**Hand-over after the customer visit: guided electric rod actuator, 300 mm stroke**

The customer hires out small assembly and test stations by the month. Every hirer rebuilds and reprograms the station, and few of them are gentle. He wants an electric actuator whose rod slides out and carries a guided tool plate, for pushing, lifting, pressing and positioning parts. He would take 500 a year, at a middle price.

What he needs:

- 300 mm stroke. 150 N push and pull at up to 150 mm/s, and 320 mm/s for travel.
- Level, it moves 25 kg that rides on the station's own rail. Upright, it lifts 4 kg, and must hold it when the power is cut.
- 24 V DC. The controller is a separate box in the station's cabinet.
- Repeatability of ±0.03 mm. The unloaded tool plate may twist 0.1 degree at most.
- Retracted, no more than 560 mm long, 150 mm wide and 115 mm high. No more than 5 kg, so that one fitter can hold it in place.
- His stations hold it at the front with four M5 screws on 126 x 36 mm. His tools have eight M5 screws, in two rows 20 mm apart at 30 mm pitch.
- Hirers add small brackets with M3 screws along the underside. They must not have to drill.
- Indoors, 0 to 40 °C, with cardboard fibre and fine swarf about.
- Bad programs will run it into either end at full speed with the 25 kg attached. It has to survive that.
- Between hires his own fitters grease it without dismantling it, and change worn parts with hand tools.

## Design

## What the brief asks of the axis

- **Pressing:** 150 N either way.
- **Lifting:** rod, guides and tool plate will weigh about 1.4 kg, so upright (4 + 1.4) × 9.81 = 53 N.
- **End blow:** ½ × 26.4 kg × 0.32² = 1.35 J. The spinning parts and the motor's continued push bring it to about 2 J.
- **Side load:** the 25 kg cannot hang on the rod. On a 20/12 mm rod and two 10 mm shafts, 310 mm out, 245 N would bend them 1.5 mm. The station's rail has to carry it, as the brief says.

## Fitting 300 mm of stroke into 560 mm

| Layout | Length retracted | Result |
|---|---|---|
| Motor in line behind the screw | 42.5 + 439.5 + 132 = 614 mm, before a coupling | Too long |
| Motor folded on top, belt at the rear | 42.5 + 459.5 = 502 mm | Fits, 103 mm high |

I fold it. The motor's axis lies 57 mm above the screw's, which leaves 11 mm between motor and body.

## Turning motor torque into 150 N

A belt pulling the rod directly from a 19.1 mm pulley needs 150 × 0.00955 = 1.43 N·m and so a reducer. A ball screw does without one. Its lead is settled from both sides:

| Lead | Speed at 320 mm/s | Torque for 150 N at 90 % |
|---|---|---|
| 6 mm | 3,200 rpm | 0.16 N·m |
| **12 mm** | **1,600 rpm** | **0.32 N·m** |
| 20 mm | 960 rpm | 0.53 N·m |

A 42 mm hybrid stepper gives 0.7 N·m holding, or 0.7/√2 = 0.49 N·m at every angle. That rules out 20 mm. At 3,200 rpm a stepper on 24 V has little torque left, which rules out 6 mm. With drag and belt losses, 12 mm needs about 0.40 N·m.

- **Screw:** 8 mm, rolled. With 330 mm between nut and bearings it buckles at π² × 206,000 × 98.9 / 330² = 1,850 N, against a greatest thrust of about 190 N.
- **Free end:** an unsupported end has its critical speed near 2,600 rpm. At 1,600 rpm any bow would grow 1.6 times, so an acetal bush steadies the end inside the rod.
- **Bearings:** an angular-contact pair, 6 x 19 x 6, back to back, takes thrust both ways without play.
- **Belt:** 3 mm pitch, 6 wide, 1:1. In driving it pulls 49 N at most. Set to 30 N a span, the slack side keeps 30 − 49/2 = 5.5 N.
- **Feedback:** a resolver with 20,480 counts a turn resolves 12/20,480 = 0.0006 mm.
- **Brake:** the upright load turns the screw back with 53 × 0.012 / 2π = 0.10 N·m. A spring-applied brake of 0.25 N·m on the motor shaft holds it, but only through the belt.

## Stopping the tool plate from twisting

The nut must not turn, so two acetal shoes on its carrier run in tracks in the body. They have 0.17 mm a side at about 18 mm radius, which is half a degree. That serves the nut but misses 0.1 degree at the tool.

Two 10 mm shafts, 90 mm apart in long ball bushings, do the fine guiding. At 45 mm from the axis, 0.1 degree is 0.08 mm, well above the play of a ball bushing. The bushings' flanges are sunk 3.5 mm into the front flange, so the tool plate can come close at home.

## Surviving the end stops

An 8 mm ring of hard NBR sits at each end, 5 mm behind home and 7 mm past full stroke. I expect 2.5 mm of squeeze for 2 J: 800 N on average, and about 1.6 kN at the peak. At home, 3.5 mm are free between the tool plate and the flange's screw heads when the buffer touches, so 1 mm is left. The four M4 screws behind the rear stop then carry 400 N each, or 46 MPa.

## Keeping dirt out and grease in

A rubber lip backed by felt wipes the rod. The rod displaces 94 cm³ of air a stroke, which passes a sintered breather instead of the seals. At home, a plugged 6.5 mm port lies over a greaseway that leads to the ball nut.

## Pieces, materials and processes at 500 a year

| Pieces | Material | Process | What it asks of the shape |
|---|---|---|---|
| Body | 6063-T6 | Extruded, ends machined | Bore, tracks, T-slots and screw ports run the full length |
| Guide flange, tool plate, bearing and belt housings, motor bells, brake housing | 6061-T6 | Milled | Seats that must agree are cut in one set-up, except on the bearing housing, rear motor bell and brake housing, which are cut from both ends |
| Rod housing, nut carrier, lubricator case | 6061-T6 | Turned | Stepped bores |
| Rod | C45 tube | Turned, ground, hard chromed | Spanner flats where the bush never runs |
| Rod tip, retainer, spacers | 11SMnPb30 | Turned | Reliefs behind the rod tip's threads |
| Guide shafts | Hardened shafting | Cut, tapped, slotted | Thread in the soft core |
| Motor shaft | Stainless 303 | Turned, ground | A shoulder for each part on it |
| Motor plate | DC01 | Laser-cut | Flat |
| Belt cover, resolver cap, cable duct | ABS | Injection moulded | Draft, even walls |
| Scraper, grease plug | NBR | Moulded | The plug's barb and tab must strip out |
| Bumpers, slot stoppers, felts | NBR, felt | Die-cut | Flat |
| Tip bush, wear shoes | Acetal | Turned, milled | Plain |

Bought: ball screw and nut, bearings, bushings, rod bush, seals, breather, pulleys, belt, motor kit, brake, resolver, wave spring, lead, connectors and fasteners.

## One lead, and nothing that flexes

Motor, brake and resolver all stand still, so no cable moves with the rod. One 6 mm lead enters a duct on the motor's side and branches to three keyed plugs and an earth screw. It ends in a 16-way plug. There are no hoses.

## Assembly and service

1. Bearings, screw, nut, carrier and rod are built as one unit, which slides into the body from the rear.
2. The flange follows with rod housing and bushings, then the shafts and the tool plate.
3. The motor is built and phased aside, then hung on the belt housing.

To change the belt, take off three cover screws, loosen the motor and slide it 5 mm down. A force gauge at the motor plate's eye sets the tension again. To change the brake, take off duct, cap, resolver rotor and brake housing, with the resolver's stator left on the housing. The rotor sits on a flat, so it goes back at the same angle.

## Check against the brief

| Target | Verdict |
|---|---|
| 300 mm stroke | Met, with 5 and 7 mm to the buffers |
| 150 N up to 150 mm/s | To be tested; I estimate 150 N up to 180 mm/s |
| 320 mm/s, 4 kg upright | To be tested; about 72 N expected against 53 N |
| 25 kg level | To be tested on a rail |
| Holds 4 kg without power | Missed: the brake's 0.25 N·m holds the load's 0.10 N·m only while the belt is whole |
| 24 V, separate controller | Met: motor and brake are 24 V parts, and a 16-way plug leads to the controller's box |
| ±0.03 mm; 0.1 degree | To be tested |
| 560 x 150 x 115 mm | Met: 502 x 135 x 103 mm; about 510 long over the lead's loop, and about 530 once the brake and its hub, 26 mm long, sit behind the screw's pulley |
| 5 kg | Met by estimate, 4.1 kg |
| M5 patterns | Met: four on 126 x 36 mm; eight in two rows 20 mm apart at 30 mm pitch |
| M3 brackets underneath | Met: two T-slots, six nuts already in them |
| 0 to 40 °C, dust | To be tested |
| End blows with 25 kg | To be tested; the rotor's inertia then adds to the belt's 49 N, and past 60 N the slack side goes loose, so the belt's tension must be worked out first |
| Greasing, worn parts | Greasing met at the ball nut; the guide bushings have no port and are greased over their shafts; hand-tool changes to be tried |
| Middle price | Not costed, and must be priced before release; three plastic moulds weigh on 500 a year |

Weak spots, all still open but the second, which I accept:

- The brake works through the belt. If the belt breaks, an upright load falls. Before release the brake must move from the motor shaft to the screw, where its 0.25 N·m holds the load's 0.10 N·m without the belt. The resolver sees only the motor, so a sensor on the screw must have the brake's current cut when the belt breaks; how far the load drops first is to be tested. I still have to work out what carries the brake behind the pulley, as the ABS cover can't, how a new belt gets past it, and where the sensor sits and the wires of both run. The model still has the brake on the motor shaft and no sensor on the screw.
- Thrust drops with speed, so full force is for pressing only.
- The motor's air gap is 0.08 mm. I estimate up to 0.07 mm of eccentricity, so the bells must be accurate. Only 0.01 mm is left, and a full sum of tolerances, bearing play and belt pull must confirm it before release.
- The brake housing's four bolts also clamp the motor, which must be held together during a brake change. Moving the brake to the screw must end that.
- The brake's 0.1 mm gap may wear only to about 0.14 mm. How many stops under load that allows has to be worked out.
- There is no home switch. The axis homes gently against its rear buffer. It must land within the same resolver lobe, 12/5 = 2.4 mm of travel, each time, which needs a trial.
- The flange's M5 holes have only 1.5 mm of metal to the edge, because they lie 36 mm apart on a 44 mm height. I have yet to work out whether they bear an end blow's 1.6 kN, 400 N each; if not, the flange must grow taller.

design.py (build123d, millimetres) builds the pieces and their assembly, and ends with product, the parts list, where each made piece names the folder of its shop programs. Its other words: bodies: what moves as one, the first standing still; joins: how the copies of a body hold; joints: a tree, each at 0 in the pose drawn; flexible: thin and springy; stops: copies that meet at the end of a range; couples: gears, screws, belts and cables; cables: drawn only; order: each copy with the way it comes from, and how far; show: about six seconds of the product at work; stands: false if it is held, hung or bolted down; mounted: what a wall, door or bench holds; in_place: wound, tied or threaded where it sits; carries: the load of its use; yearly: how many are made in a year; spec: the ratings, loads, sizes and flows of such a product; drives: what moves each axis; tools: tool points with their payload; unit: two parts of one bought reducer or screw; tolerances: datums, sizes and fits that matter, by piece. Part 1 of 3:

FILE: design.py
"""Guided electric rod actuator with the motor folded on top: 300 mm stroke, 12 mm lead, holding brake.

Every piece is built with Z along the actuator toward its rear, Y up and X toward the far side.
A station is a distance behind the front face of the body.
"""

from math import copysign, cos, pi, radians, sin, tan

from build123d import *


# ---------------------------------------------------------------- the axis
STROKE = 300
OVERRUN_HOME, OVERRUN_FAR = 5, 7  # to the bumpers
ROD_OUT = 8
LEAD = 12
PUSH = 150  # newtons
OVERALL = 459.5
TOOL_HOME = -42.5
LEAD_IN = 0.5
SLIP = 0.03  # off a spigot
TIGHT, DOWEL_TIGHT, BEARING_TIGHT = 0.06, 0.01, 0.005  # in a pressed seat, on a dowel, and on a journal
PUSH_FIT = 0.01  # play in the bore of a bought hub or ring

# ---------------------------------------------------------------- screws and pins
PITCH = {2: 0.4, 2.5: 0.45, 3: 0.5, 4: 0.7, 5: 0.8}
CLEAR = {2: 2.4, 2.5: 2.9, 3: 3.4, 4: 4.5, 5: 5.5}
CAP_HEAD = {2: (3.8, 1.5), 2.5: (4.5, 2), 3: (5.5, 2.5), 4: (7, 3), 5: (8.5, 4)}  # ISO 4762: head, key
DRILL_POINT = 140
FINE = 1  # pitch of the rod's and the retainer's threads
DOWEL_D, DOWEL_L, DOWEL_IN, DOWEL_HOLE, DOWEL_FREE = 3, 8, 5, 6, 3.1


def four(x, y):
    return [(x, y), (-x, y), (-x, -y), (x, -y)]


def polar(r, *angles):
    return [(r * cos(radians(a)), r * sin(radians(a))) for a in angles]


# ---------------------------------------------------------------- body
BODY_W, BODY_L, BODY_R = 44, 412.5, 2
AXIS_H = BODY_W / 2
BORE_D = 34
GROOVE_W, GROOVE_TO = 8, 19  # tracks of the wear shoes
SLOT_AT = 12
SLOT_MOUTH, SLOT_LIP, SLOT_W, SLOT_H = 3.3, 1.5, 5.8, 2.1  # T-slot for DIN 562 M3 square nuts
WINDOW_L, WINDOW_DEPTH = 7, 2  # a nut drops into a side slot here; behind the flange
STOPPER_W, STOPPER_L, STOPPER_T, STOPPER_R = SLOT_W + 0.7, 8, 2, 2  # shuts the open end of a lower slot; drawn free
PROFILE_R = 0.4
PORT_AT, PORT_THREAD = 18, 12  # screw ports, tapped M4 at both ends
PORTS = four(PORT_AT, PORT_AT)
SEAT_D, SEAT_L = 35, 6
BODY_DOWEL = (14.5, 14.5)
GREASE_D, GREASE_AT = 6.5, OVERALL - 67.5  # on the far side
GRIP_W, GRIP_T, GRIP_H, GRIP_BEAD = 6, 1.8, 7, 3  # the grease plug's pull tab
SQUARE_NUT_W, SQUARE_NUT_T, SQUARE_NUT_AT = 5.5, 1.8, (56, 206, 356)

# ---------------------------------------------------------------- guide
FLANGE_W, FLANGE_T, PLATE_CORNER = 135, 10, 1
MOUNT_HOLES = four(63, 18)
GUIDE_AT = 45
GUIDES = [(GUIDE_AT, 0), (-GUIDE_AT, 0)]
POCKET_W, POCKET_R, POCKET_DEPTH = 32, 4.2, 3.5
NOTCH_W, NOTCH_DEPTH, NOTCH_R = SLOT_W, 5, 2.2  # a nut dropped in here slides into its T-slot
BUSHING_D, BUSHING_NECK, BUSHING_L, BUSHING_W, BUSHING_ROUND, BUSHING_T, BUSHING_SINK = 19, 18, 55, 30, 40, 6, 4.1  # LMK10L
BUSHING_HOLES = polar(29 / 2, 45, 135, 225, 315)
BUSHING_AT = POCKET_DEPTH - FLANGE_T - BUSHING_T
BUSHING_SCREWS = [(g + x, y) for g, _ in GUIDES for x, y in BUSHING_HOLES]
TOOL_W, TOOL_H, TOOL_T = 105, 30, 20
TOOL_PITCH, TOOL_ROWS, TOOL_THREAD = 30, 20, 12
TOOL_HOLES = [((i - 1.5) * TOOL_PITCH, s * TOOL_ROWS / 2) for s in (1, -1) for i in range(4)[::s]]
RECESS_D, RECESS_DEPTH, STUD_HOLE = 26, 12, 10.2
SINK_D, SINK_DEPTH = 9.5, 6
SHAFT_D, SHAFT_SEAT_D, SHAFT_SEAT, SHAFT_THREAD = 10, 10.05, 8, 12  # the seat and the thread
SHAFT_SLOT_W, SHAFT_SLOT_DEPTH = 1.6, 3  # a screwdriver holds the free end while the screw is tightened
SHAFT_L = STROKE + 100.5 - (TOOL_T - SHAFT_SEAT)

# ---------------------------------------------------------------- rod housing
HOUSING_NOSE, HOUSING_TAIL, HOUSING_L = 32, 33, 32
SCRAPER_D, SCRAPER_AT, SCRAPER_T, FELT_T = 28, 3, 4, 3
RING_GROOVE, RING_GROOVE_W, RING_T, RING_BORE = 28.8, 1.3, 1.2, 25.3  # snap ring SB 28
ROD_BUSH_D, ROD_BUSH_L, ROD_BUSH_AT = 23, 20, SCRAPER_AT + SCRAPER_T + FELT_T
ROD_PASS = 21

# ---------------------------------------------------------------- rod, carrier and ball screw
ROD_D, ROD_PLAY, ROD_BORE = 20, 0.06, 12  # the play leaves room for the chrome
STUD_D, STUD_PITCH, STUD_L = 10, 1.25, 19
COLLAR_D, COLLAR_L, COLLAR_FLATS, FLATS_L = 18, 8, 14, 6
TIP_THREAD, TIP_THREAD_L = 14, 16
ROD_THREAD, ROD_THREAD_L, ROD_PILOT = 16, 15, 6
ROD_FLATS, ROD_FLATS_L = 18, 6  # under the front bumper, where the bush never runs
RELIEF_W = 2  # behind each thread
BUMPER_T, BUMPER_D = 8, 29  # each takes the 2 J of an overrun with 25 kg at full speed in 2.5 mm; 3.5 mm are free
CARRIER_D, CARRIER_L, ROD_VENT_D = 33, 47, 2.5
CARRIER_HOME = HOUSING_L - FLANGE_T + STROKE + OVERRUN_FAR + BUMPER_T
ROD_HOME = TOOL_HOME + TOOL_T + COLLAR_L
ROD_L = CARRIER_HOME + ROD_PILOT + ROD_THREAD_L - ROD_HOME
SHOE_W, SHOE_L, SHOE_T, SHOE_FLOOR = 7.6, 36, 6, 12.8
NUT_D, NUT_L, NUT_FLANGE_D, NUT_FLANGE_T, NUT_FLATS = 18, 22, 31, 5, 20
NUT_HOLES = polar(25 / 2, 60, 120, 240, 300)
NUT_THREAD, WIPER_D, WIPER_DEPTH = 10, 16, 1.5
CASE_FLANGE_T, CASE_D, CASE_L, CASE_PASS, CASE_SINK_D, CASE_SINK = 6, 17, 12.5, 9, 6, 3.2
CHAMBER_D, WICK_AT, WICK_D, WICKS, GREASEWAY_D, NOZZLE_SEAT = 12, 5, 14, 2, 2, 4.5
CASE_HOME = CARRIER_HOME + CARRIER_L + NUT_FLANGE_T
SCREW_D, SCREW_ROOT, SCREW_STARTS, SCREW_TURNS, JOURNAL_D, END_D, FLAT_AT = 8, 6.7, 2, 30, 6, 5, 2
SCREW_NECK, SCREW_NECK_L, SCREW_FLATS_L = 6.4, 7, 5.5  # a spanner holds the free end while the locknut is tightened
TIP_BUSH_D, TIP_BUSH_L, TIP_BUSH_AT, TIP_BUSH_PLAY = 11.5, 10, 33, 0.3
CLIP_GROOVE, CLIP_T, CLIP_D = 4, 0.7, 9  # DIN 6799

# ---------------------------------------------------------------- bearing housing
BLOCK_L, BLOCK_FLANGE, RELIEF_R = 27, 11, 4.5
BLOCK_SPIGOT = BODY_L - OVERRUN_HOME - BUMPER_T - CASE_FLANGE_T - CASE_HOME
BLOCK_PILOT_D, PILOT_L = 26, 2
BEARING_D, BEARING_W, BEARING_RING, BEARING_AT = 19, 6, 10.2, 7
BLOCK_PASS, BLOCK_POCKET_D, BLOCK_POCKET = 12, CASE_D + 1, 4  # the lubricator dips into the pocket as the bumper gives
SEAL_D, SEAL_W, SEAL_SEAT = 14, 3, 3.5  # shaft seal G 10 x 14 x 3
RETAINER_D, RETAINER_L, RETAINER_NOSE, RETAINER_SLOT_W, RETAINER_SLOT_H = 22, 9.5, 4.5, 3, 1.5
RETAINER_LIP, SOCKET_ROOM = 1, 16  # behind the seal; for the locknut's socket
RETAINER_AT = BEARING_AT + 2 * BEARING_W
SPACER_D, SPACER_L, LOCKNUT_PITCH = 10, 5, 0.75
VENT, VENT_D, BREATHER_AT, BREATHER_THREAD = (12.5, -6.5), 3, 6, 7  # on the far side
BLOCK_HOLES, BLOCK_THREAD = four(15, 8), 7
BLOCK_DOWEL = (0, 17.5)
CLAMP_HOLE_AT, CLAMP_HOLE_UP, CLAMP_THREAD = 10.5, 6.5, 5  # M4 holes for cable clamps

# ---------------------------------------------------------------- belt drive
BELT_FACE = BODY_L + BLOCK_L
CENTRES = 57
BOX_W, BOX_H, BOX_R = 42, 100, 2
BOX_T, BOX_FLOOR, BOX_WALL, BOX_INNER_R = 14, 4, 2, 3.2
BOX_MID = (BOX_H - BOX_W) / 2
COVER_T, COVER_WALL = OVERALL - BELT_FACE - BOX_T, 2
COVER_SCREWS, COVER_BOSS_R, COVER_THREAD, COVER_WELL, WELL_FLOOR = [(16, -16), (-16, -16), (0, 74)], 4, 7, 6, 2
COVER_RIB_W, COVER_RIB_T, COVER_RIB_DROP, COVER_RIBS = 1.2, 1.5, 2, (0, 30, 60)
TAKE_UP, SLACK = 1, 5  # travel of the motor in its slots; slid down, it lets the belt over a pulley's flange
MOTOR_PLATE_W, MOTOR_PLATE_H, MOTOR_PLATE_T, MOTOR_PLATE_R, MOTOR_PLATE_GAP, KEY_ROOM, EYE_D = 37, 50, 1.5, 3, 23, 22, 4
EYE = (0, (MOTOR_PLATE_W / 2 - MOTOR_PLATE_H - KEY_ROOM) / 2)
TEETH, BELT_PITCH, BELT_W, BELT_BACK, TOOTH_H, TOOTH_W, PITCH_LINE = 20, 3, 6, 1.26, 1.14, 1.9, 0.381  # 3GT
PULLEY_D = TEETH * BELT_PITCH / pi - 2 * PITCH_LINE
PULLEY_AT, HUB_D, HUB_L, PULLEY_FLANGE_D, PULLEY_FLANGE_T, PULLEY_FACE = BELT_FACE + 2.5, 12, 5.5, 21.5, 1, 7
PULLEY_L = HUB_L + 2 * PULLEY_FLANGE_T + PULLEY_FACE

# ---------------------------------------------------------------- motor unit
MOTOR_W, MOTOR_PILOT = 42, 22  # NEMA 17
TIE_AT = 31 / 2  # NEMA 17
TIES = four(TIE_AT, TIE_AT)
BELL_L, BELL_CORNER = 10, 3
STACK_L, STACK_CORNER = 40, 5.5
BAND_L, BAND_H, BAND_CORNER = 24, 48, 4  # with the duct, the motor unit is 48 x 58
STACK_AT = BELT_FACE - BELL_L - STACK_L
BAND_AT = STACK_AT - BAND_L
REGISTER_D, REGISTER_L, REGISTER_DEPTH, COIL_ROOM, COIL_ROOM_L = 37, 1, 1.2, 35, 4
STATOR_SPIGOT = REGISTER_D - PUSH_FIT  # on both bells: it centres the rotor in the air gap
STATOR_BORE, AIR_GAP, POLES, POLE_W, POLE_SHOE, COIL_T, COIL_W = 26, 0.08, 8, 5.5, 2, 1.4, 2.8
ROTOR_TEETH, TOOTH_GAP, MAGNET_D, SLEEVE_D, MAGNET_T = 50, 1, 24, 11, 2
ROTOR_L = STACK_L - 2 * REGISTER_DEPTH
CUP_L = (ROTOR_L - 2 * MAGNET_T) / 4  # of an end cup; the middle one is twice as long
MOTOR_BEARING_D, MOTOR_BEARING_W, MOTOR_BEARING_RING, BELL_PASS, WAVE_H = 15, 5, 8.5, 12.5, 0.8  # 696
JOURNAL_BAND = [0, 0.009]  # ground under the motor's bearings, from the nominal size to the top of k6
WAVES, WAVE_BORE = 3, 12
ROTOR_SEAT, ROTOR_COLLAR, ROTOR_COLLAR_L, EASED = 8, 10, 4, 0.2  # the shaft is eased ahead of each pressed seat
ROTOR_AT, FRONT_BEARING_AT, REAR_BEARING_AT = STACK_AT + REGISTER_DEPTH, BELT_FACE - MOTOR_BEARING_W, STACK_AT - BELL_L
BRAKE_D, BRAKE_L, BRAKE_ROOM, BRAKE_DEPTH, BRAKE_THREAD = 33, 20.5, 34, 11, 5.5
BRAKE_HOLES = polar(27 / 2, 60, 180, 300)
BRAKE_AT = BAND_AT + BRAKE_DEPTH - BRAKE_L
BRAKE_PLATE_T, DISC_D, DISC_T, ARMATURE_T, BRAKE_GAP, HUB_SQUARE, BRAKE_HUB_L = 1.5, 21, 2.5, 1.8, 0.05, 8, 5  # the gap lies on each side of the disc
BRAKE_BORE, BRAKE_PASS, BRAKE_SLEEVE, BRAKE_COIL = 12, 7, 4.2, (22.5, 14, 11.5)
BRAKE_HUB_AT, BRAKE_SQUARE_L = BRAKE_AT - 0.5 - BRAKE_HUB_L, 5.5
WIRE_NOTCH_W, WIRE_NOTCH_DEPTH, BRAKE_NOTCH_DEPTH, WIRE_LANE = 5, 3.5, 6, 7
HOLDER_W, HOLDER_H, HOLDER_CORNER, HOLDER_FLANGE, HOLDER_D, HOLDER_L = 38.4, 44, 3.2, 11.5, 36, 47.5
HOLDER_AT = BAND_AT - HOLDER_L
HOLDER_BORE, HOLDER_HEADS, HOLDER_HEADS_AT, HOLDER_ROOM_AT, HOLDER_TAPPED = 26, 32.4, 34, 37.5, 8
RESOLVER_D, RESOLVER_SEAT, RESOLVER_FLANGE_T, RESOLVER_BORE, RESOLVER_STACK, RESOLVER_THREAD = 28, 8, 1.5, 15, 6, 5
RESOLVER_POLES, RESOLVER_COIL_AT, RESOLVER_CIRCLE, RESOLVER_EARS = 8, 8.6, 16, (90, 270)
RESOLVER_LOBES, LOBE_ROOT_D, LOBE_R = 5, 12.5, 2.5  # 4096 counts a lobe
RESOLVER_HOLES = polar(RESOLVER_CIRCLE, *RESOLVER_EARS)
PHASING = 4  # degrees each way in the stator's slots: more than one tooth of the motor's rotor
RESOLVER_SHAFT, RESOLVER_FLAT, END_THREAD, END_THREAD_L, END_RELIEF, END_RELIEF_W = 4, 1.5, 3, 4, 2.3, 1
TERMINAL_W, TERMINAL_H, TERMINAL_L, TERMINAL_X = 4, 3.6, 5, 16  # where the resolver's lead leaves its rim
CHANNEL_W, CHANNEL_FLOOR, CHANNEL_L, CAP_SLOT_AT = 8, 14.5, 28, 347  # the lead's way outside the brake housing and through the cap
MOTOR_SHAFT_AT = HOLDER_AT - END_THREAD_L
MOTOR_SHAFT_L = PULLEY_AT + PULLEY_L - MOTOR_SHAFT_AT
CAP_AT, CAP_D, CAP_NOSE_L, CAP_WALL, CAP_EDGE, CAP_DRAFT = OVERALL - 152, 41, 33.5, 1.6, 2, 0.75
CAP_L = BAND_AT - CAP_AT
CAP_SCREW_AT, CAP_SCREW_UP, CAP_NOTCH_W = 357.5, 10.5, 3
DUCT_SCREWS, DUCT_BOSS_D, DUCT_BOSS_L, DUCT_PILOT, DUCT_SCREW_HOLE = [(17.5, 17), (17.5, -17)], 4.6, 7, 1.8, 2.5
DUCT_AT, DUCT_END, DUCT_EARS, DUCT_EAR_DROP = CAP_AT + CAP_NOSE_L - CAP_WALL, 420, 41, 7
DUCT_H, DUCT_BASE, DUCT_TOP = 58 - MOTOR_W, 32, 22
DUCT_WELL_AT, WELL_D, DUCT_THREAD, EARTH_UP = 381, 5.2, 7, -8.5
DRAFT, SHUT_OFF, INNER_R = 1, 3, 0.6  # of the mouldings
LEAD_D, LEAD_UP, LEAD_NECK, RELIEF_FLANGE, RELIEF_T, RELIEF_GROOVE, BOOT_L = 6, 7.5, 8, 11, 1.5, 2.4, 6
MOTOR_WAYS, BRAKE_WAYS, RESOLVER_WAYS = (4, 2.5), (2, 2), (6, 1.5)  # contacts and pitch of the connectors under the duct
SOCKET_L, SOCKET_DEPTH, SOCKET_WALL, PLUG_GRIP, PLUG_PLAY, BARB = 8, 5.5, 0.7, 3.5, 0.1, 0.4
FOOT_W, BRAKE_FOOT_L, BRAKE_LIFT, PEG_D, PEG_L = WIRE_NOTCH_W - 0.4, 4, 2.5, 3, 3
MOTOR_SOCKET_AT, BRAKE_SOCKET_AT = STACK_AT - WIRE_NOTCH_DEPTH + 0.2, BAND_AT + BRAKE_NOTCH_DEPTH - BRAKE_FOOT_L - 0.2
PLUG_W, PLUG_H, PLUG_L, PLUG_AT, PLUG_ASIDE = 22, 9, 22, 278, 36


# ================================================================ sketches and features that pieces share
def broken(points):
    """A turned section (diameter, z); a third number is the chamfer on that corner."""
    out = []
    for before, here, after in zip(points[-1:] + points[:-1], points, points[1:] + points[:1]):
        if len(here) == 2:
            out.append(here)
            continue
        for other in (before, after):
            way = Vector((other[0] - here[0]) / 2, other[1] - here[1]).normalized() * here[2]
            out.append((round(here[0] + 2 * way.X, 4), round(here[1] + way.Y, 4)))
    return out


def turned(points):
    with BuildSketch(Plane.XZ) as half:
        with BuildLine():
            Polyline(*[(d / 2, z) for d, z in broken(points)], close=True)
        make_face()
    return half.sketch


def octagon(w, corner, z=0, h=None):
    """A square or oblong with its corners cut."""
    with BuildSketch(Plane.XY.offset(z)) as outline:
        Rectangle(w, h or w)
        chamfer(outline.vertices(), corner)
    return outline.sketch


def point_of(d):
    return d / 2 / tan(radians(DRILL_POINT / 2))


def core_of(d):
    return round(d - PITCH[d], 2)


def drilled_depth(d, thread):
    return thread + 3 * PITCH[d]


def spots(places, z, way):
    return [Plane((x, y, z), z_dir=(0, 0, way)) for x, y in places]


def cut_round(planes, points):
    """Cuts a hole of the section (diameter, depth) under each plane."""
    with BuildPart(mode=Mode.PRIVATE) as hole:
        revolve(turned([(0, 0), *[(p[0], -p[1], *p[2:]) for p in points]]), Axis.Z)
    with Locations(*planes):
        add(hole.part, mode=Mode.SUBTRACT)


def through(planes, d, depth):
    cut_round(planes, [(d, 0), (d, depth), (0, depth)])


def blind(planes, d, depth):
    cut_round(planes, [(d, 0), (d, depth), (0, depth + point_of(d))])


def tapped(planes, d, thread):
    core, deep = core_of(d), drilled_depth(d, thread)
    cut_round(planes, [(d, 0), (d, thread), (core, thread), (core, deep), (0, deep + point_of(core))])


def seat(planes, d, depth):
    """A flat-bottomed bore with a lead-in."""
    cut_round(planes, [(d + 2 * LEAD_IN, 0), (d, LEAD_IN), (d, depth), (0, depth)])


def ring(outer, bore, length, edge=0):
    with BuildPart() as part:
        corner = (edge,) if edge else ()
        revolve(turned([(bore, 0), (outer, 0, *corner), (outer, length, *corner), (bore, length)]), Axis.Z)
    return part.part


def hub_bore(d, length, edge=0.3):
    """A hub's bore from z = 0, with a lead-in at both ends."""
    cut_round(spots([(0, 0)], 0, -1), [(d + 2 * edge, 0), (d, edge), (d, length - edge), (d + 2 * edge, length), (0, length)])


def flat(height, start, length, sides=(1,)):
    """Cuts away what lies beyond y = height."""
    with BuildSketch(Plane.XY.offset(start)) as waste:
        with Locations(*[(0, side * 2 * height) for side in sides]):
            Rectangle(4 * height, 2 * height)
    extrude(waste.sketch, length, mode=Mode.SUBTRACT)


def toothed(d, teeth, groove_w, groove_h, z=0, turn=0):
    with BuildSketch(Plane.XY.offset(z)) as wheel:
        Circle(d / 2)
        with PolarLocations(d / 2, teeth, start_angle=turn):
            Rectangle(2 * groove_h, groove_w, mode=Mode.SUBTRACT)
    return wheel.sketch


# ================================================================ body and guide
def body_section():
    top = BODY_W / 2
    with BuildSketch() as tee:
        with Locations((0, top - SLOT_LIP - SLOT_H / 2)):
            Rectangle(SLOT_W, SLOT_H)
        with Locations((0, top)):
            Rectangle(SLOT_MOUTH, 2 * SLOT_LIP + 1)
    with BuildSketch() as section:
        RectangleRounded(BODY_W, BODY_W, BODY_R)
        Circle(BORE_D / 2, mode=Mode.SUBTRACT)
        RectangleRounded(2 * GROOVE_TO, GROOVE_W, PROFILE_R, mode=Mode.SUBTRACT)
        with PolarLocations(0, 4), Locations((SLOT_AT, 0), (-SLOT_AT, 0)):
            add(tee.sketch, mode=Mode.SUBTRACT)
        fillet([v for v in section.vertices() if max(abs(v.X), abs(v.Y)) > BORE_D / 2 + 1 and abs(min(abs(v.X), abs(v.Y)) - SLOT_AT) < SLOT_W / 2 + 0.1], PROFILE_R)
        with Locations(*PORTS):
            Circle(core_of(4) / 2, mode=Mode.SUBTRACT)
    return section.sketch


def make_body():
    with BuildPart() as part:
        extrude(body_section(), BODY_L)
        for z, way in ((0, -1), (BODY_L, 1)):
            seat(spots([(0, 0)], z, way), SEAT_D, SEAT_L)
            through(spots(PORTS, z, way), 4, PORT_THREAD)
            blind(spots([BODY_DOWEL], z, way), DOWEL_D - DOWEL_TIGHT, DOWEL_HOLE)
        through([Plane((BODY_W / 2, 0, GREASE_AT), z_dir=(1, 0, 0))], GREASE_D, BODY_W / 4)
        with BuildSketch():
            with Locations(*four(BODY_W / 2, SLOT_AT)):
                Rectangle(2 * WINDOW_DEPTH, SLOT_W)
        extrude(amount=WINDOW_L, mode=Mode.SUBTRACT)
    return part.part


def make_slot_stopper():
    """A blade slides it out through the flange's notch when more nuts are wanted."""
    with BuildPart() as part:
        with BuildSketch():
            RectangleRounded(STOPPER_W, STOPPER_L, STOPPER_R)
        extrude(amount=STOPPER_T)
    return part.part


def flange_outline():
    with BuildSketch() as outline:
        add(octagon(FLANGE_W, PLATE_CORNER, h=BODY_W))
        with Locations(*four(SLOT_AT, BODY_W / 2)):
            RectangleRounded(NOTCH_W, 2 * NOTCH_DEPTH, NOTCH_R, mode=Mode.SUBTRACT)
    return outline.sketch


def make_guide_flange():
    with BuildPart() as part:
        extrude(flange_outline(), FLANGE_T)
        with BuildSketch():
            with Locations(*GUIDES):
                RectangleRounded(POCKET_W, POCKET_W, POCKET_R)
        extrude(amount=POCKET_DEPTH, mode=Mode.SUBTRACT)
        seat(spots([(0, 0)], FLANGE_T, 1), HOUSING_NOSE, FLANGE_T)
        seat(spots(GUIDES, POCKET_DEPTH, -1), BUSHING_D, FLANGE_T)
        through(spots(BUSHING_SCREWS, 0, -1), 4, FLANGE_T)
        through(spots(MOUNT_HOLES, 0, -1), 5, FLANGE_T)
        through(spots(PORTS, 0, -1), CLEAR[4], FLANGE_T)
        blind(spots([BODY_DOWEL], FLANGE_T, 1), DOWEL_FREE, DOWEL_IN)
    return part.part


def make_tool_plate():
    with BuildPart() as part:
        extrude(octagon(TOOL_W, PLATE_CORNER, h=TOOL_H), TOOL_T)
        seat(spots([(0, 0)], 0, -1), RECESS_D, RECESS_DEPTH)
        seat(spots([(0, 0)], TOOL_T, 1), STUD_HOLE, TOOL_T)
        tapped(spots(TOOL_HOLES, 0, -1), 5, TOOL_THREAD)
        through(spots(GUIDES, 0, -1), SINK_D, SINK_DEPTH)
        through(spots(GUIDES, 0, -1), CLEAR[5], TOOL_T)
        seat(spots(GUIDES, TOOL_T, 1), SHAFT_SEAT_D, SHAFT_SEAT)
    return part.part


def make_guide_shaft():
    with BuildPart() as part:
        revolve(turned([(0, 0), (SHAFT_D, 0, LEAD_IN), (SHAFT_D, SHAFT_L, LEAD_IN), (0, SHAFT_L)]), Axis.Z)
        tapped(spots([(0, 0)], 0, -1), 5, SHAFT_THREAD)
        with Locations((0, 0, SHAFT_L)):
            Box(SHAFT_D + 2, SHAFT_SLOT_W, 2 * SHAFT_SLOT_DEPTH, mode=Mode.SUBTRACT)
    return part.part


def make_ball_bushing():
    bore = SHAFT_D + 0.04
    with BuildPart() as part:
        revolve(turned([(0, 0), (BUSHING_NECK, 0), (BUSHING_NECK, BUSHING_T), (BUSHING_D - 0.01, BUSHING_T), (BUSHING_D - 0.01, BUSHING_L, LEAD_IN), (0, BUSHING_L)]), Axis.Z)
        through(spots([(0, 0)], 0, -1), bore, BUSHING_L)
        for z, way in ((0, -1), (BUSHING_L, 1)):
            through(spots([(0, 0)], z, way), 16, 0.8)  # the seals lie back
    return part.part


def make_bushing_flange():
    """It comes pressed onto the ball bushing's neck."""
    with BuildPart() as part:
        with BuildSketch():
            Circle(BUSHING_ROUND / 2)
            Rectangle(BUSHING_W, BUSHING_W, mode=Mode.INTERSECT)
            Circle((BUSHING_NECK - BEARING_TIGHT) / 2, mode=Mode.SUBTRACT)
        extrude(amount=BUSHING_T)
        through(spots(BUSHING_HOLES, 0, -1), CLEAR[4], BUSHING_T)
        through(spots(BUSHING_HOLES, 0, -1), 7.5, BUSHING_SINK)
    return part.part


# ================================================================ rod housing and its seals
HOUSING_OUTSIDE = [(HOUSING_NOSE + TIGHT, 0, LEAD_IN), (HOUSING_NOSE + TIGHT, FLANGE_T), (SEAT_D - SLIP, FLANGE_T), (SEAT_D - SLIP, FLANGE_T + SEAT_L - 0.5, LEAD_IN),
                   (HOUSING_TAIL, FLANGE_T + SEAT_L - 0.5), (HOUSING_TAIL, HOUSING_L, LEAD_IN)]
HOUSING_INSIDE = [(SCRAPER_D, 0, LEAD_IN), (SCRAPER_D, ROD_BUSH_AT), (ROD_BUSH_D, ROD_BUSH_AT, LEAD_IN), (ROD_BUSH_D, ROD_BUSH_AT + ROD_BUSH_L), (ROD_PASS, ROD_BUSH_AT + ROD_BUSH_L), (ROD_PASS, HOUSING_L)]
SCRAPER_RIM, SCRAPER_LIP, FELT_BORE = SCRAPER_D + 0.5, ROD_D - 0.7, ROD_D - 0.4  # drawn free
SCRAPER_SECTION = [(SCRAPER_RIM, 0), (SCRAPER_RIM, SCRAPER_T), (ROD_PASS, SCRAPER_T), (ROD_PASS, 3), (SCRAPER_LIP, 0.4), (SCRAPER_LIP, 0), (21.4, 0), (22.8, 2.2), (24.4, 2.2), (25, 0)]


def make_rod_housing():
    with BuildPart() as part:
        revolve(turned(HOUSING_OUTSIDE + HOUSING_INSIDE[::-1]), Axis.Z)
        through(spots([(0, 0)], SCRAPER_AT, 1), RING_GROOVE, RING_GROOVE_W)
    return part.part


def make_scraper():
    with BuildPart() as part:
        revolve(turned(SCRAPER_SECTION), Axis.Z)
    return part.part


def make_scraper_felt():
    return ring(SCRAPER_D, FELT_BORE, FELT_T)


def make_snap_ring():
    with BuildPart() as part:
        with BuildSketch():
            Circle(RING_GROOVE / 2)
            Circle(RING_BORE / 2, mode=Mode.SUBTRACT)
            with Locations((0, -RING_BORE / 2)):
                Rectangle(5, 6, mode=Mode.SUBTRACT)
        extrude(amount=RING_T)
    return part.part


def make_rod_bush():
    return ring(ROD_BUSH_D + TIGHT, ROD_D + 0.02, ROD_BUSH_L, 0.4)


PORT_WALL = BODY_W / 2 - GROOVE_TO
PLUG_SECTION = [(0, 1), (8, 1), (9, 0.5), (9, 0), (GREASE_D + 0.2, 0), (GREASE_D + 0.2, -PORT_WALL), (GREASE_D + 0.8, -PORT_WALL - 0.5), (6, -4.5), (4, -4.5), (3.8, -1), (0, -1)]  # drawn free


def make_grease_plug():
    with BuildPart() as part:
        revolve(turned(PLUG_SECTION), Axis.Z)
        with BuildSketch(Plane.YZ):
            Rectangle(GRIP_T, GRIP_H, align=(Align.CENTER, Align.MIN))
            with Locations((0, GRIP_H)):
                Circle(GRIP_BEAD / 2)
        extrude(amount=GRIP_W / 2, both=True)
    return part.part


# ================================================================ rod and carrier
ROD_SHOULDER = ROD_L - ROD_THREAD_L
ROD_FLATS_AT = ROD_SHOULDER - ROD_PILOT - 1 - ROD_FLATS_L
ROD_TAPPED, ROD_BORED = TIP_THREAD_L + 2, TIP_THREAD_L + 5
ROD_RELIEF, TIP_RELIEF, STUD_RELIEF = ROD_THREAD - 1.5, TIP_THREAD - 1.5, STUD_D - 1.8


def make_rod():
    """Both threads go together with thread lock."""
    outer = ROD_D - ROD_PLAY
    with BuildPart() as part:
        revolve(turned([(outer, 0, LEAD_IN), (outer, ROD_SHOULDER, LEAD_IN), (ROD_RELIEF, ROD_SHOULDER), (ROD_RELIEF, ROD_SHOULDER + RELIEF_W), (ROD_THREAD, ROD_SHOULDER + RELIEF_W),
                        (ROD_THREAD, ROD_L, 0.7), (ROD_BORE, ROD_L, LEAD_IN), (ROD_BORE, ROD_BORED), (TIP_THREAD - FINE, ROD_BORED), (TIP_THREAD - FINE, ROD_TAPPED),
                        (TIP_THREAD, ROD_TAPPED), (TIP_THREAD, 0, 0.3)]), Axis.Z)
        flat(ROD_FLATS / 2, ROD_FLATS_AT, ROD_FLATS_L, (1, -1))
    return part.part


def make_rod_tip():
    """Origin on the shoulder that the tool plate bears on."""
    end = COLLAR_L + TIP_THREAD_L
    with BuildPart() as part:
        revolve(turned([(0, -STUD_L), (STUD_D, -STUD_L, 1), (STUD_D, -RELIEF_W), (STUD_RELIEF, -RELIEF_W), (STUD_RELIEF, 0), (COLLAR_D, 0, LEAD_IN), (COLLAR_D, COLLAR_L),
                        (TIP_RELIEF, COLLAR_L), (TIP_RELIEF, COLLAR_L + RELIEF_W), (TIP_THREAD, COLLAR_L + RELIEF_W), (TIP_THREAD, end, 0.8), (0, end)]), Axis.Z)
        with BuildSketch():
            with Locations((0, COLLAR_FLATS), (0, -COLLAR_FLATS)):
                Rectangle(COLLAR_D, COLLAR_FLATS)
        extrude(amount=FLATS_L, mode=Mode.SUBTRACT)
    return part.part


NUT_SEAT_AT = ROD_PILOT + ROD_THREAD_L + 0.5


def rod_vent():
    """Between the rod's end and the nut: the air in the rod passes here, and not through the nut's grease."""
    return [Plane((0, CARRIER_D / 2, (NUT_SEAT_AT + CARRIER_L - NUT_L) / 2), z_dir=(0, 1, 0))]


def make_nut_carrier():
    with BuildPart() as part:
        revolve(turned([(CARRIER_D, 0, LEAD_IN), (CARRIER_D, CARRIER_L, LEAD_IN), (NUT_D, CARRIER_L, LEAD_IN), (NUT_D, NUT_SEAT_AT), (ROD_THREAD, NUT_SEAT_AT),
                        (ROD_THREAD, ROD_PILOT), (ROD_D, ROD_PILOT), (ROD_D, 0, LEAD_IN)]), Axis.Z)
        for side in (1, -1):
            with BuildSketch(Plane((side * SHOE_FLOOR, 0, CARRIER_L / 2), (0, 0, 1), (side, 0, 0))):
                SlotOverall(SHOE_L, SHOE_W)
            extrude(amount=SHOE_T, mode=Mode.SUBTRACT)
        tapped(spots(NUT_HOLES, CARRIER_L, 1), 3, NUT_THREAD)
        through(rod_vent(), ROD_VENT_D, CARRIER_D / 2)
    return part.part


def make_wear_shoe():
    with BuildPart() as part:
        with BuildSketch():
            SlotOverall(SHOE_L, SHOE_W + TIGHT)
        extrude(amount=SHOE_T)
        chamfer(part.edges().group_by(Axis.Z)[0] + part.edges().group_by(Axis.Z)[-1], LEAD_IN)
    return part.part


def make_front_bumper():
    return ring(BUMPER_D, ROD_D, BUMPER_T)


def make_rear_bumper():
    return ring(BUMPER_D, CASE_D, BUMPER_T)


CASE_START, WICK_END = 0.2 - WIPER_DEPTH, WICK_AT + WICKS * FELT_T
CASE_OUTSIDE = [(WIPER_D - 0.1, CASE_START), (WIPER_D - 0.1, 0), (CARRIER_D, 0, 0.3), (CARRIER_D, CASE_FLANGE_T, 0.3), (CASE_D, CASE_FLANGE_T), (CASE_D, CASE_L, LEAD_IN)]
CASE_INSIDE = [(CHAMBER_D, CASE_START, LEAD_IN), (CHAMBER_D, WICK_AT), (WICK_D, WICK_AT), (WICK_D, WICK_END), (CASE_PASS, WICK_END), (CASE_PASS, CASE_L)]


def greaseway():
    """At home it lies under the body's greasing port."""
    return [Plane((CARRIER_D / 2, 0, GREASE_AT - CASE_HOME), z_dir=(1, 0, 0))]


def make_lubricator_case():
    """Grease fills the chamber, which is open to the nut's ball tracks and shut behind by the felts. Origin on the face that bears on the nut's flange."""
    with BuildPart() as part:
        revolve(turned(CASE_OUTSIDE + CASE_INSIDE[::-1]), Axis.Z)
        through(spots(NUT_HOLES, 0, -1), CLEAR[3], CASE_FLANGE_T)
        through(spots(NUT_HOLES, CASE_FLANGE_T, 1), CASE_SINK_D, CASE_SINK)
        cut_round(greaseway(), [(NOZZLE_SEAT, 0), (GREASEWAY_D, (NOZZLE_SEAT - GREASEWAY_D) / 2), (GREASEWAY_D, CARRIER_D / 2), (0, CARRIER_D / 2)])
    return part.part


WICK_BORE = SCREW_ROOT - 0.1


def make_lubricator_felt():
    """Drawn free: the screw's lands squeeze it by a fifth, and it beds into both grooves down to their root."""
    return ring(WICK_D, WICK_BORE, FELT_T)


def make_ball_nut():  # its balls and their returns are left off
    """Origin on the flange's seating face."""
    with BuildPart() as part:
        with BuildSketch():
            Circle(NUT_FLANGE_D / 2)
            Rectangle(NUT_FLATS, NUT_FLANGE_D + 1, mode=Mode.INTERSECT)
        extrude(amount=NUT_FLANGE_T)
        revolve(turned([(0, 0), (NUT_D - SLIP, 0), (NUT_D - SLIP, -NUT_L, LEAD_IN), (0, -NUT_L)]), Axis.Z)
        through(spots([(0, 0)], NUT_FLANGE_T, 1), SCREW_D + 0.1, NUT_L + NUT_FLANGE_T)
        through(spots([(0, 0)], NUT_FLANGE_T, 1), WIPER_D, WIPER_DEPTH)
        through(spots(NUT_HOLES, 0, -1), CLEAR[3], NUT_FLANGE_T)
    return part.part


SCREW_SHOULDER = BODY_L + BEARING_AT - SPACER_L
LOCKNUT_AT = BODY_L + RETAINER_AT + SPACER_L
CLIP_AT = TIP_BUSH_AT - TIP_BUSH_PLAY - CLIP_T


def make_ball_screw():
    """Built at its stations; a right-hand groove with two starts."""
    start, neck, end = CLIP_AT - 2, TIP_BUSH_AT + TIP_BUSH_L, PULLEY_AT + PULLEY_L
    thread = neck + SCREW_NECK_L
    run_out = thread + SCREW_TURNS * LEAD
    with BuildSketch() as section:
        Circle(SCREW_D / 2)
        with PolarLocations(SCREW_ROOT / 2 + SCREW_D / 2, SCREW_STARTS):
            Circle(SCREW_D / 2, mode=Mode.SUBTRACT)
    turn = Solid.extrude_linear_with_rotation(section.face(), (0, 0, 0), (0, 0, LEAD), 360)
    grooved = turn.fuse(*[Pos(0, 0, k * LEAD) * turn for k in range(1, SCREW_TURNS)], glue=True)
    with BuildPart() as part:
        revolve(turned([(0, start), (END_D, start, LEAD_IN), (END_D, CLIP_AT), (CLIP_GROOVE, CLIP_AT), (CLIP_GROOVE, CLIP_AT + CLIP_T + 0.05), (END_D, CLIP_AT + CLIP_T + 0.05), (END_D, neck),
                        (SCREW_NECK, neck), (SCREW_NECK, thread + 1), (0, thread + 1)]), Axis.Z)
        flat(END_D / 2, thread - SCREW_FLATS_L, SCREW_FLATS_L, (1, -1))
        revolve(turned([(0, run_out - 1), (SCREW_NECK, run_out - 1), (SCREW_NECK, run_out + 1), (SCREW_D, run_out + 1), (SCREW_D, SCREW_SHOULDER), (JOURNAL_D, SCREW_SHOULDER),
                        (JOURNAL_D, PULLEY_AT, 0.2), (END_D, PULLEY_AT), (END_D, end, LEAD_IN), (0, end)]), Axis.Z)
        flat(FLAT_AT, PULLEY_AT + 0.5, PULLEY_L)
        with Locations((0, 0, thread)):
            add(grooved)
    return part.part


def make_tip_bush():
    return ring(TIP_BUSH_D, END_D + 0.1, TIP_BUSH_L, 1)


# ================================================================ bearing housing
RETAINER_FLOOR = RETAINER_AT - 0.5
RETAINER_THREAD = BLOCK_L + PILOT_L - RETAINER_FLOOR - 1.5 * FINE  # the tap goes four pitches past the retainer's first full thread


def block_outline(z=0):
    with BuildSketch(Plane.XY.offset(z)) as outline:
        RectangleRounded(BODY_W, BODY_W, BODY_R)
    return outline.sketch


def block_reliefs(z=0):
    """Room for the heads of the four screws into the body."""
    with BuildSketch(Plane.XY.offset(z)) as reliefs:
        with Locations(*four(PORT_AT - RELIEF_R + BODY_W / 4, PORT_AT - RELIEF_R + BODY_W / 4)):
            RectangleRounded(BODY_W / 2, BODY_W / 2, RELIEF_R)
    return reliefs.sketch


def clamp_holes():
    return [Plane((side * BODY_W / 2, CLAMP_HOLE_UP, CLAMP_HOLE_AT), z_dir=(side, 0, 0)) for side in (1, -1)]


def breather_hole():
    return [Plane((BODY_W / 2, VENT[1], BREATHER_AT), z_dir=(1, 0, 0))]


def make_bearing_housing():
    top = BLOCK_L + PILOT_L
    with BuildPart() as part:
        extrude(block_outline(), BLOCK_L)
        extrude(block_reliefs(BLOCK_FLANGE), BLOCK_L, mode=Mode.SUBTRACT)
        revolve(turned([(0, -BLOCK_SPIGOT), (SEAT_D - SLIP, -BLOCK_SPIGOT, LEAD_IN), (SEAT_D - SLIP, 0), (BLOCK_PILOT_D - SLIP, BLOCK_L), (BLOCK_PILOT_D - SLIP, top, LEAD_IN), (0, top)]), Axis.Z)
        rear = spots([(0, 0)], top, 1)
        through(rear, BLOCK_PASS, top + BLOCK_SPIGOT)
        through(rear, RETAINER_D - FINE, top - RETAINER_FLOOR)
        through(rear, RETAINER_D, RETAINER_THREAD)
        seat(spots([(0, 0)], RETAINER_FLOOR, 1), BEARING_D, RETAINER_FLOOR - BEARING_AT)
        seat(spots([(0, 0)], BEARING_AT, 1), SEAL_D, SEAL_SEAT)
        through(spots([(0, 0)], -BLOCK_SPIGOT, -1), BLOCK_POCKET_D, BLOCK_POCKET)
        blind(spots([VENT], -BLOCK_SPIGOT, -1), VENT_D, BLOCK_SPIGOT + BREATHER_AT)
        tapped(breather_hole(), 5, BREATHER_THREAD)
        through(spots(PORTS, 0, -1), CLEAR[4], BLOCK_FLANGE)
        blind(spots([BODY_DOWEL], 0, -1), DOWEL_FREE, DOWEL_IN)
        tapped(spots(BLOCK_HOLES, BLOCK_L, 1), 3, BLOCK_THREAD)
        blind(spots([BLOCK_DOWEL], BLOCK_L, 1), DOWEL_D - DOWEL_TIGHT, DOWEL_HOLE)
        tapped(clamp_holes(), 4, CLAMP_THREAD)
    return part.part


def make_breather():
    """The air that the rod displaces, 94 cm3 a stroke, passes its sintered disc. Origin on the seating face."""
    with BuildPart() as part:
        with BuildSketch():
            RegularPolygon(8 / 2, 6, major_radius=False)
        extrude(amount=3)
        revolve(turned([(0, -4.5), (5, -4.5, LEAD_IN), (5, 3), (6.5, 3), (6.5, 4, LEAD_IN), (0, 4)]), Axis.Z)
        through(spots([(0, 0)], -4.5, -1), VENT_D, 7.5)
    return part.part


def make_screw_seal():
    """Drawn free, with its lip toward z = 0."""
    lip, heel, case = SPACER_D - 0.4, SPACER_D + 0.8, SEAL_D - 1.4
    with BuildPart() as part:
        revolve(turned([(SEAL_D + 0.2, 0, 0.2), (SEAL_D + 0.2, SEAL_W, 0.2), (heel, SEAL_W), (heel, 2), (lip, 0.6), (lip, 0.3), (heel, 0.3), (case - 0.6, 2), (case, 2), (case, 0)]), Axis.Z)
    return part.part


RETAINER_INSIDE = [(SEAL_D, 0, LEAD_IN), (SEAL_D, SEAL_SEAT), (BLOCK_PASS, SEAL_SEAT), (BLOCK_PASS, SEAL_SEAT + RETAINER_LIP), (SOCKET_ROOM, SEAL_SEAT + RETAINER_LIP), (SOCKET_ROOM, RETAINER_L)]
RETAINER_OUTSIDE = [(RETAINER_D - 1.5, 0), (RETAINER_D - 1.5, RETAINER_NOSE - 0.25), (RETAINER_D, RETAINER_NOSE + 0.5), (RETAINER_D, RETAINER_L, 0.7)]


def make_bearing_retainer():
    """Clamps the outer rings and carries the seal toward the belt; it goes in with thread lock."""
    with BuildPart() as part:
        revolve(turned(RETAINER_OUTSIDE + RETAINER_INSIDE[::-1]), Axis.Z)
        with Locations((0, 0, RETAINER_L)):
            Box(RETAINER_D + 2, RETAINER_SLOT_W, 2 * RETAINER_SLOT_H, mode=Mode.SUBTRACT)
    return part.part


def make_bearing_spacer():
    """A seal's lip runs on it."""
    return ring(SPACER_D, JOURNAL_D + 0.05, SPACER_L, LEAD_IN)


def ball_track(bore, outer):
    """Radius of the row of balls, and of a ball."""
    return (bore + outer) / 4, 0.15 * (outer - bore)


def make_bearing_inner(bore, outer, ring_d, width, fit):
    """The inner ring with its row of balls; fit is its play on the journal."""
    row, ball = ball_track(bore, outer)
    with BuildPart() as part:
        Cylinder(ring_d / 2, width, align=(Align.CENTER, Align.CENTER, Align.MIN))
        hub_bore(bore + fit, width, 0.2)
        with Locations((0, 0, width / 2)), PolarLocations(row, 7):
            Sphere(ball)
    return part.part


def make_screw_bearing_outer():
    """Angular contact, open: the high shoulder lies at z = 0, where the matched pair meets back to back."""
    row, ball = ball_track(JOURNAL_D, BEARING_D)
    shoulder, relieved = BEARING_D + JOURNAL_D - BEARING_RING, 2 * (row + ball) - 0.2
    with BuildPart() as part:
        revolve(turned([(shoulder, 0), (BEARING_D, 0, 0.3), (BEARING_D, BEARING_W, 0.3), (relieved, BEARING_W), (relieved, BEARING_W / 2), (shoulder, BEARING_W / 2)]), Axis.Z)
        with Locations((0, 0, BEARING_W / 2)):
            Torus(row, ball + 0.02, mode=Mode.SUBTRACT)
    return part.part


def make_motor_bearing_outer():
    """The outer ring with its raceway and shields."""
    outer, width, gap = MOTOR_BEARING_D, MOTOR_BEARING_W, MOTOR_BEARING_RING + 0.1
    row, ball = ball_track(JOURNAL_D, outer)
    land, shield = outer + JOURNAL_D - MOTOR_BEARING_RING, 0.3
    with BuildPart() as part:
        revolve(turned([(gap, 0.2), (land, 0.2), (land, 0), (outer, 0, 0.3), (outer, width, 0.3), (land, width), (land, width - 0.2), (gap, width - 0.2),
                        (gap, width - 0.2 - shield), (land, width - 0.2 - shield), (land, 0.2 + shield), (gap, 0.2 + shield)]), Axis.Z)
        with Locations((0, 0, width / 2)):
            Torus(row, ball + 0.02, mode=Mode.SUBTRACT)
    return part.part


# ================================================================ belt drive
def box_outline(z=0, inset=0):
    with BuildSketch(Plane.XY.offset(z)) as outline:
        with Locations((0, BOX_MID)):
            RectangleRounded(BOX_W - 2 * inset, BOX_H - 2 * inset, max(BOX_R - inset, 0.8))
    return outline.sketch


def box_pocket(z=0):
    with BuildSketch(Plane.XY.offset(z)) as pocket:
        with Locations((0, BOX_MID)):
            Rectangle(BOX_W - 2 * BOX_WALL, BOX_H - 2 * BOX_WALL)
        for x, y in COVER_SCREWS:  # a boss runs out to the nearest walls
            with Locations((x + copysign(COVER_BOSS_R, x) if x else 0, y + copysign(COVER_BOSS_R, y))):
                RectangleRounded((4 if x else 2) * COVER_BOSS_R, 4 * COVER_BOSS_R, COVER_BOSS_R - 0.5, mode=Mode.SUBTRACT)
        fillet([v for v in pocket.vertices() if abs(v.X) > BOX_W / 2 - BOX_WALL - 0.01 or abs(v.Y - BOX_MID) > BOX_H / 2 - BOX_WALL - 0.01], BOX_INNER_R)
    return pocket.sketch


def motor_slots():
    with BuildSketch() as slots:
        with Locations((0, CENTRES + (TAKE_UP - SLACK) / 2)):
            SlotCenterToCenter(TAKE_UP + SLACK, MOTOR_PILOT + 0.05, rotation=90)
            with Locations(*TIES):
                SlotCenterToCenter(TAKE_UP + SLACK, CLEAR[3], rotation=90)
    return slots.sketch


def make_belt_housing():
    with BuildPart() as part:
        extrude(box_outline(), BOX_T)
        extrude(box_pocket(BOX_FLOOR), BOX_T, mode=Mode.SUBTRACT)
        extrude(motor_slots(), BOX_FLOOR, mode=Mode.SUBTRACT)
        seat(spots([(0, 0)], 0, -1), BLOCK_PILOT_D, BOX_FLOOR)
        through(spots(BLOCK_HOLES, 0, -1), CLEAR[3], BOX_FLOOR)
        through(spots([BLOCK_DOWEL], 0, -1), DOWEL_FREE, BOX_FLOOR)
        tapped(spots(COVER_SCREWS, BOX_T, 1), 2.5, COVER_THREAD)
    return part.part


def motor_plate_outline():
    """A fork that covers the motor's slots, and leaves room for the key of the pulley's set screw; the tension gauge pulls at its eye."""
    with BuildSketch() as outline:
        with Locations((0, (MOTOR_PLATE_W - MOTOR_PLATE_H) / 2)):
            Rectangle(MOTOR_PLATE_W, MOTOR_PLATE_H)
        with Locations((0, -KEY_ROOM)):
            Rectangle(MOTOR_PLATE_GAP, MOTOR_PLATE_H, align=(Align.CENTER, Align.MIN), mode=Mode.SUBTRACT)
        fillet(outline.vertices(), MOTOR_PLATE_R)
        with Locations(*TIES):
            Circle(CLEAR[3] / 2, mode=Mode.SUBTRACT)
        with Locations(EYE):
            Circle(EYE_D / 2, mode=Mode.SUBTRACT)
    return outline.sketch


def make_motor_plate():
    with BuildPart() as part:
        extrude(motor_plate_outline(), MOTOR_PLATE_T)
    return part.part


def lean(height, angle=DRAFT):
    return height * tan(radians(angle))

def belt_cover_outside():
    with BuildPart() as part:
        loft([box_outline(), box_outline(COVER_T, lean(COVER_T))])
        fillet(part.edges().group_by(Axis.Z)[-1], 0.8)
    return part.part


def belt_cover_room():
    deep = COVER_T - COVER_WALL
    with BuildPart() as part:
        loft([box_outline(0, BOX_WALL), box_outline(deep, BOX_WALL + lean(deep))])
        fillet(part.edges().group_by(Axis.Z)[-1], INNER_R)
    return part.part


def belt_cover_wells():
    with BuildPart() as part:
        with BuildSketch(Plane.XY.offset(WELL_FLOOR)):
            with Locations(*COVER_SCREWS):
                RectangleRounded(COVER_WELL, COVER_WELL, 1)
        extrude(amount=COVER_T, taper=-DRAFT)
        fillet(part.edges().group_by(Axis.Z)[0], INNER_R)
    return part.part


def make_belt_cover():
    deep = COVER_T - COVER_WALL
    with BuildPart() as part:
        add(belt_cover_outside())
        add(belt_cover_room(), mode=Mode.SUBTRACT)
        with BuildSketch():  # screw bosses, run into the walls
            with Locations(*COVER_SCREWS):
                RectangleRounded(2 * COVER_BOSS_R + 0.4, 2 * COVER_BOSS_R + 0.4, 2)
        extrude(amount=deep + 0.5, taper=-DRAFT)
        for side in (1, -1):  # ribs that reach into the housing and centre the cover
            with BuildSketch(Plane.XY.offset(-COVER_RIB_DROP)):
                with Locations(*[(side * (BOX_W - 2 * BOX_WALL - COVER_RIB_T - 0.3) / 2, y) for y in COVER_RIBS]):
                    Rectangle(COVER_RIB_T, COVER_RIB_W)
            extrude(amount=COVER_RIB_DROP + deep + 0.5, taper=-DRAFT)
            with BuildSketch():
                with Locations(*[(side * (BOX_W / 2 - BOX_WALL), y) for y in COVER_RIBS]):
                    Rectangle(1, COVER_RIB_W)
            extrude(amount=deep + 0.5, taper=-DRAFT)
        add(belt_cover_wells(), mode=Mode.SUBTRACT)
        through(spots(COVER_SCREWS, 0, -1), CLEAR[2.5], WELL_FLOOR)
    return part.part


def make_pulley():
    teeth_at = HUB_L + PULLEY_FLANGE_T
    with BuildPart() as part:
        revolve(turned([(0, 0), (HUB_D, 0, 0.3), (HUB_D, HUB_L), (PULLEY_FLANGE_D, HUB_L), (PULLEY_FLANGE_D, teeth_at - 0.4), (PULLEY_D + 0.6, teeth_at), (0, teeth_at)]), Axis.Z)
        revolve(turned([(0, PULLEY_L), (PULLEY_FLANGE_D, PULLEY_L), (PULLEY_FLANGE_D, teeth_at + PULLEY_FACE + 0.4), (PULLEY_D + 0.6, teeth_at + PULLEY_FACE), (0, teeth_at + PULLEY_FACE)]), Axis.Z)
        with BuildSketch(Plane.XY.offset(teeth_at)):
            Circle(PULLEY_D / 2)
            with PolarLocations(PULLEY_D / 2, TEETH):
                SlotOverall(2 * TOOTH_H, TOOTH_W, mode=Mode.SUBTRACT)
        extrude(amount=PULLEY_FACE)
        hub_bore(END_D + PUSH_FIT, PULLEY_L, 0.2)
        through([Plane((0, HUB_D / 2, HUB_L / 2), z_dir=(0, 1, 0))], 3, HUB_D / 2)
    return part.part


def make_belt():  # the teeth that lie in the pulleys' grooves are left off
    with BuildPart() as part:
        with BuildSketch():
            with Locations((0, CENTRES / 2)):
                SlotCenterToCenter(CENTRES, PULLEY_D + 2 * BELT_BACK, rotation=90)
                SlotCenterToCenter(CENTRES, PULLEY_D, rotation=90, mode=Mode.SUBTRACT)
                with GridLocations(PULLEY_D - 0.3, BELT_PITCH, 2, int(CENTRES / BELT_PITCH) - 3):
                    Circle(TOOTH_W / 2)
        extrude(amount=BELT_W)
    return part.part


# ================================================================ motor
def make_front_bell():
    top = BELL_L + PILOT_L
    with BuildPart() as part:
        extrude(octagon(MOTOR_W, BELL_CORNER), BELL_L)
        revolve(turned([(0, -REGISTER_L), (STATOR_SPIGOT, -REGISTER_L, 0.3), (STATOR_SPIGOT, 0), (MOTOR_PILOT - SLIP, BELL_L), (MOTOR_PILOT - SLIP, top, LEAD_IN), (0, top)]), Axis.Z)
        through(spots([(0, 0)], -REGISTER_L, -1), COIL_ROOM, REGISTER_L + COIL_ROOM_L)
        seat(spots([(0, 0)], COIL_ROOM_L, -1), MOTOR_BEARING_D, BELL_L - COIL_ROOM_L)
        through(spots([(0, 0)], 0, -1), BELL_PASS, top)
        through(spots(TIES, 0, -1), 3, BELL_L)
    return part.part


BAND_SEAT = REAR_BEARING_AT - WAVE_H - BAND_AT


def band_side_holes():
    """For the duct's screw and the earth screw."""
    return [Plane((MOTOR_W / 2, up, DUCT_WELL_AT - BAND_AT), z_dir=(1, 0, 0)) for up in (0, EARTH_UP)]


def peg_hole():
    """For the resolver's socket."""
    return [Plane((MOTOR_W / 2, WIRE_LANE, SOCKET_L / 2), z_dir=(1, 0, 0))]


def make_rear_bell():
    top = BAND_L + REGISTER_L
    with BuildPart() as part:
        extrude(octagon(MOTOR_W, BAND_CORNER, h=BAND_H), BAND_L)
        revolve(turned([(0, BAND_L), (STATOR_SPIGOT, BAND_L), (STATOR_SPIGOT, top, 0.3), (0, top)]), Axis.Z)
        through(spots([(0, 0)], top, 1), COIL_ROOM, REGISTER_L + COIL_ROOM_L)
        seat(spots([(0, 0)], BAND_L - COIL_ROOM_L, 1), MOTOR_BEARING_D, BAND_L - COIL_ROOM_L - BAND_SEAT)
        through(spots([(0, 0)], 0, -1), BELL_PASS, top)
        through(spots([(0, 0)], 0, -1), BRAKE_ROOM, BRAKE_DEPTH)
        cut_round(spots([(0, 0)], 0, -1), [(REGISTER_D + 0.6, 0), (REGISTER_D, 0.3), (REGISTER_D, REGISTER_DEPTH), (0, REGISTER_DEPTH)])
        through(spots(TIES, 0, -1), CLEAR[3], BAND_L)
        tapped(spots(BRAKE_HOLES, BRAKE_DEPTH, -1), 2.5, BRAKE_THREAD)
        tapped(band_side_holes(), 2.5, DUCT_THREAD)
        blind(peg_hole(), PEG_D, PEG_L + 0.5)
        with Locations((MOTOR_W / 2, 0, BAND_L)):  # for the foot of the winding's socket
            Box(MOTOR_W / 2, WIRE_NOTCH_W, 2 * WIRE_NOTCH_DEPTH, mode=Mode.SUBTRACT)
        with Locations((MOTOR_W / 2, -WIRE_LANE, 0)):  # for the foot of the brake's socket
            Box(MOTOR_W / 2, WIRE_NOTCH_W, 2 * BRAKE_NOTCH_DEPTH, mode=Mode.SUBTRACT)
    return part.part


def make_stator():
    with BuildPart() as part:
        with BuildSketch():
            add(octagon(MOTOR_W, STACK_CORNER))
            Circle(COIL_ROOM / 2, mode=Mode.SUBTRACT)
            with Locations(*TIES):
                Circle(CLEAR[3] / 2, mode=Mode.SUBTRACT)
        extrude(amount=STACK_L)
        with BuildSketch(Plane.XY.offset(REGISTER_DEPTH)):
            Circle(STATOR_BORE / 2 + POLE_SHOE)
            with PolarLocations(STATOR_BORE / 2, POLES, start_angle=180 / POLES):
                Rectangle(4 * POLE_SHOE, 1.6, mode=Mode.SUBTRACT)
            with PolarLocations(STATOR_BORE / 2, POLES):
                Rectangle((COIL_ROOM - STATOR_BORE) / 2 + 0.5, POLE_W, align=(Align.MIN, Align.CENTER))
            Circle(STATOR_BORE / 2, mode=Mode.SUBTRACT)
            for tooth in range(-2, 3):
                with PolarLocations(STATOR_BORE / 2, POLES, start_angle=tooth * 360 / ROTOR_TEETH):
                    Rectangle(1, TOOTH_GAP, mode=Mode.SUBTRACT)
        extrude(amount=ROTOR_L)
        for z, way in ((0, -1), (STACK_L, 1)):
            through(spots([(0, 0)], z, way), REGISTER_D, REGISTER_DEPTH)
    return part.part


COIL_AT = STATOR_BORE / 2 + POLE_SHOE
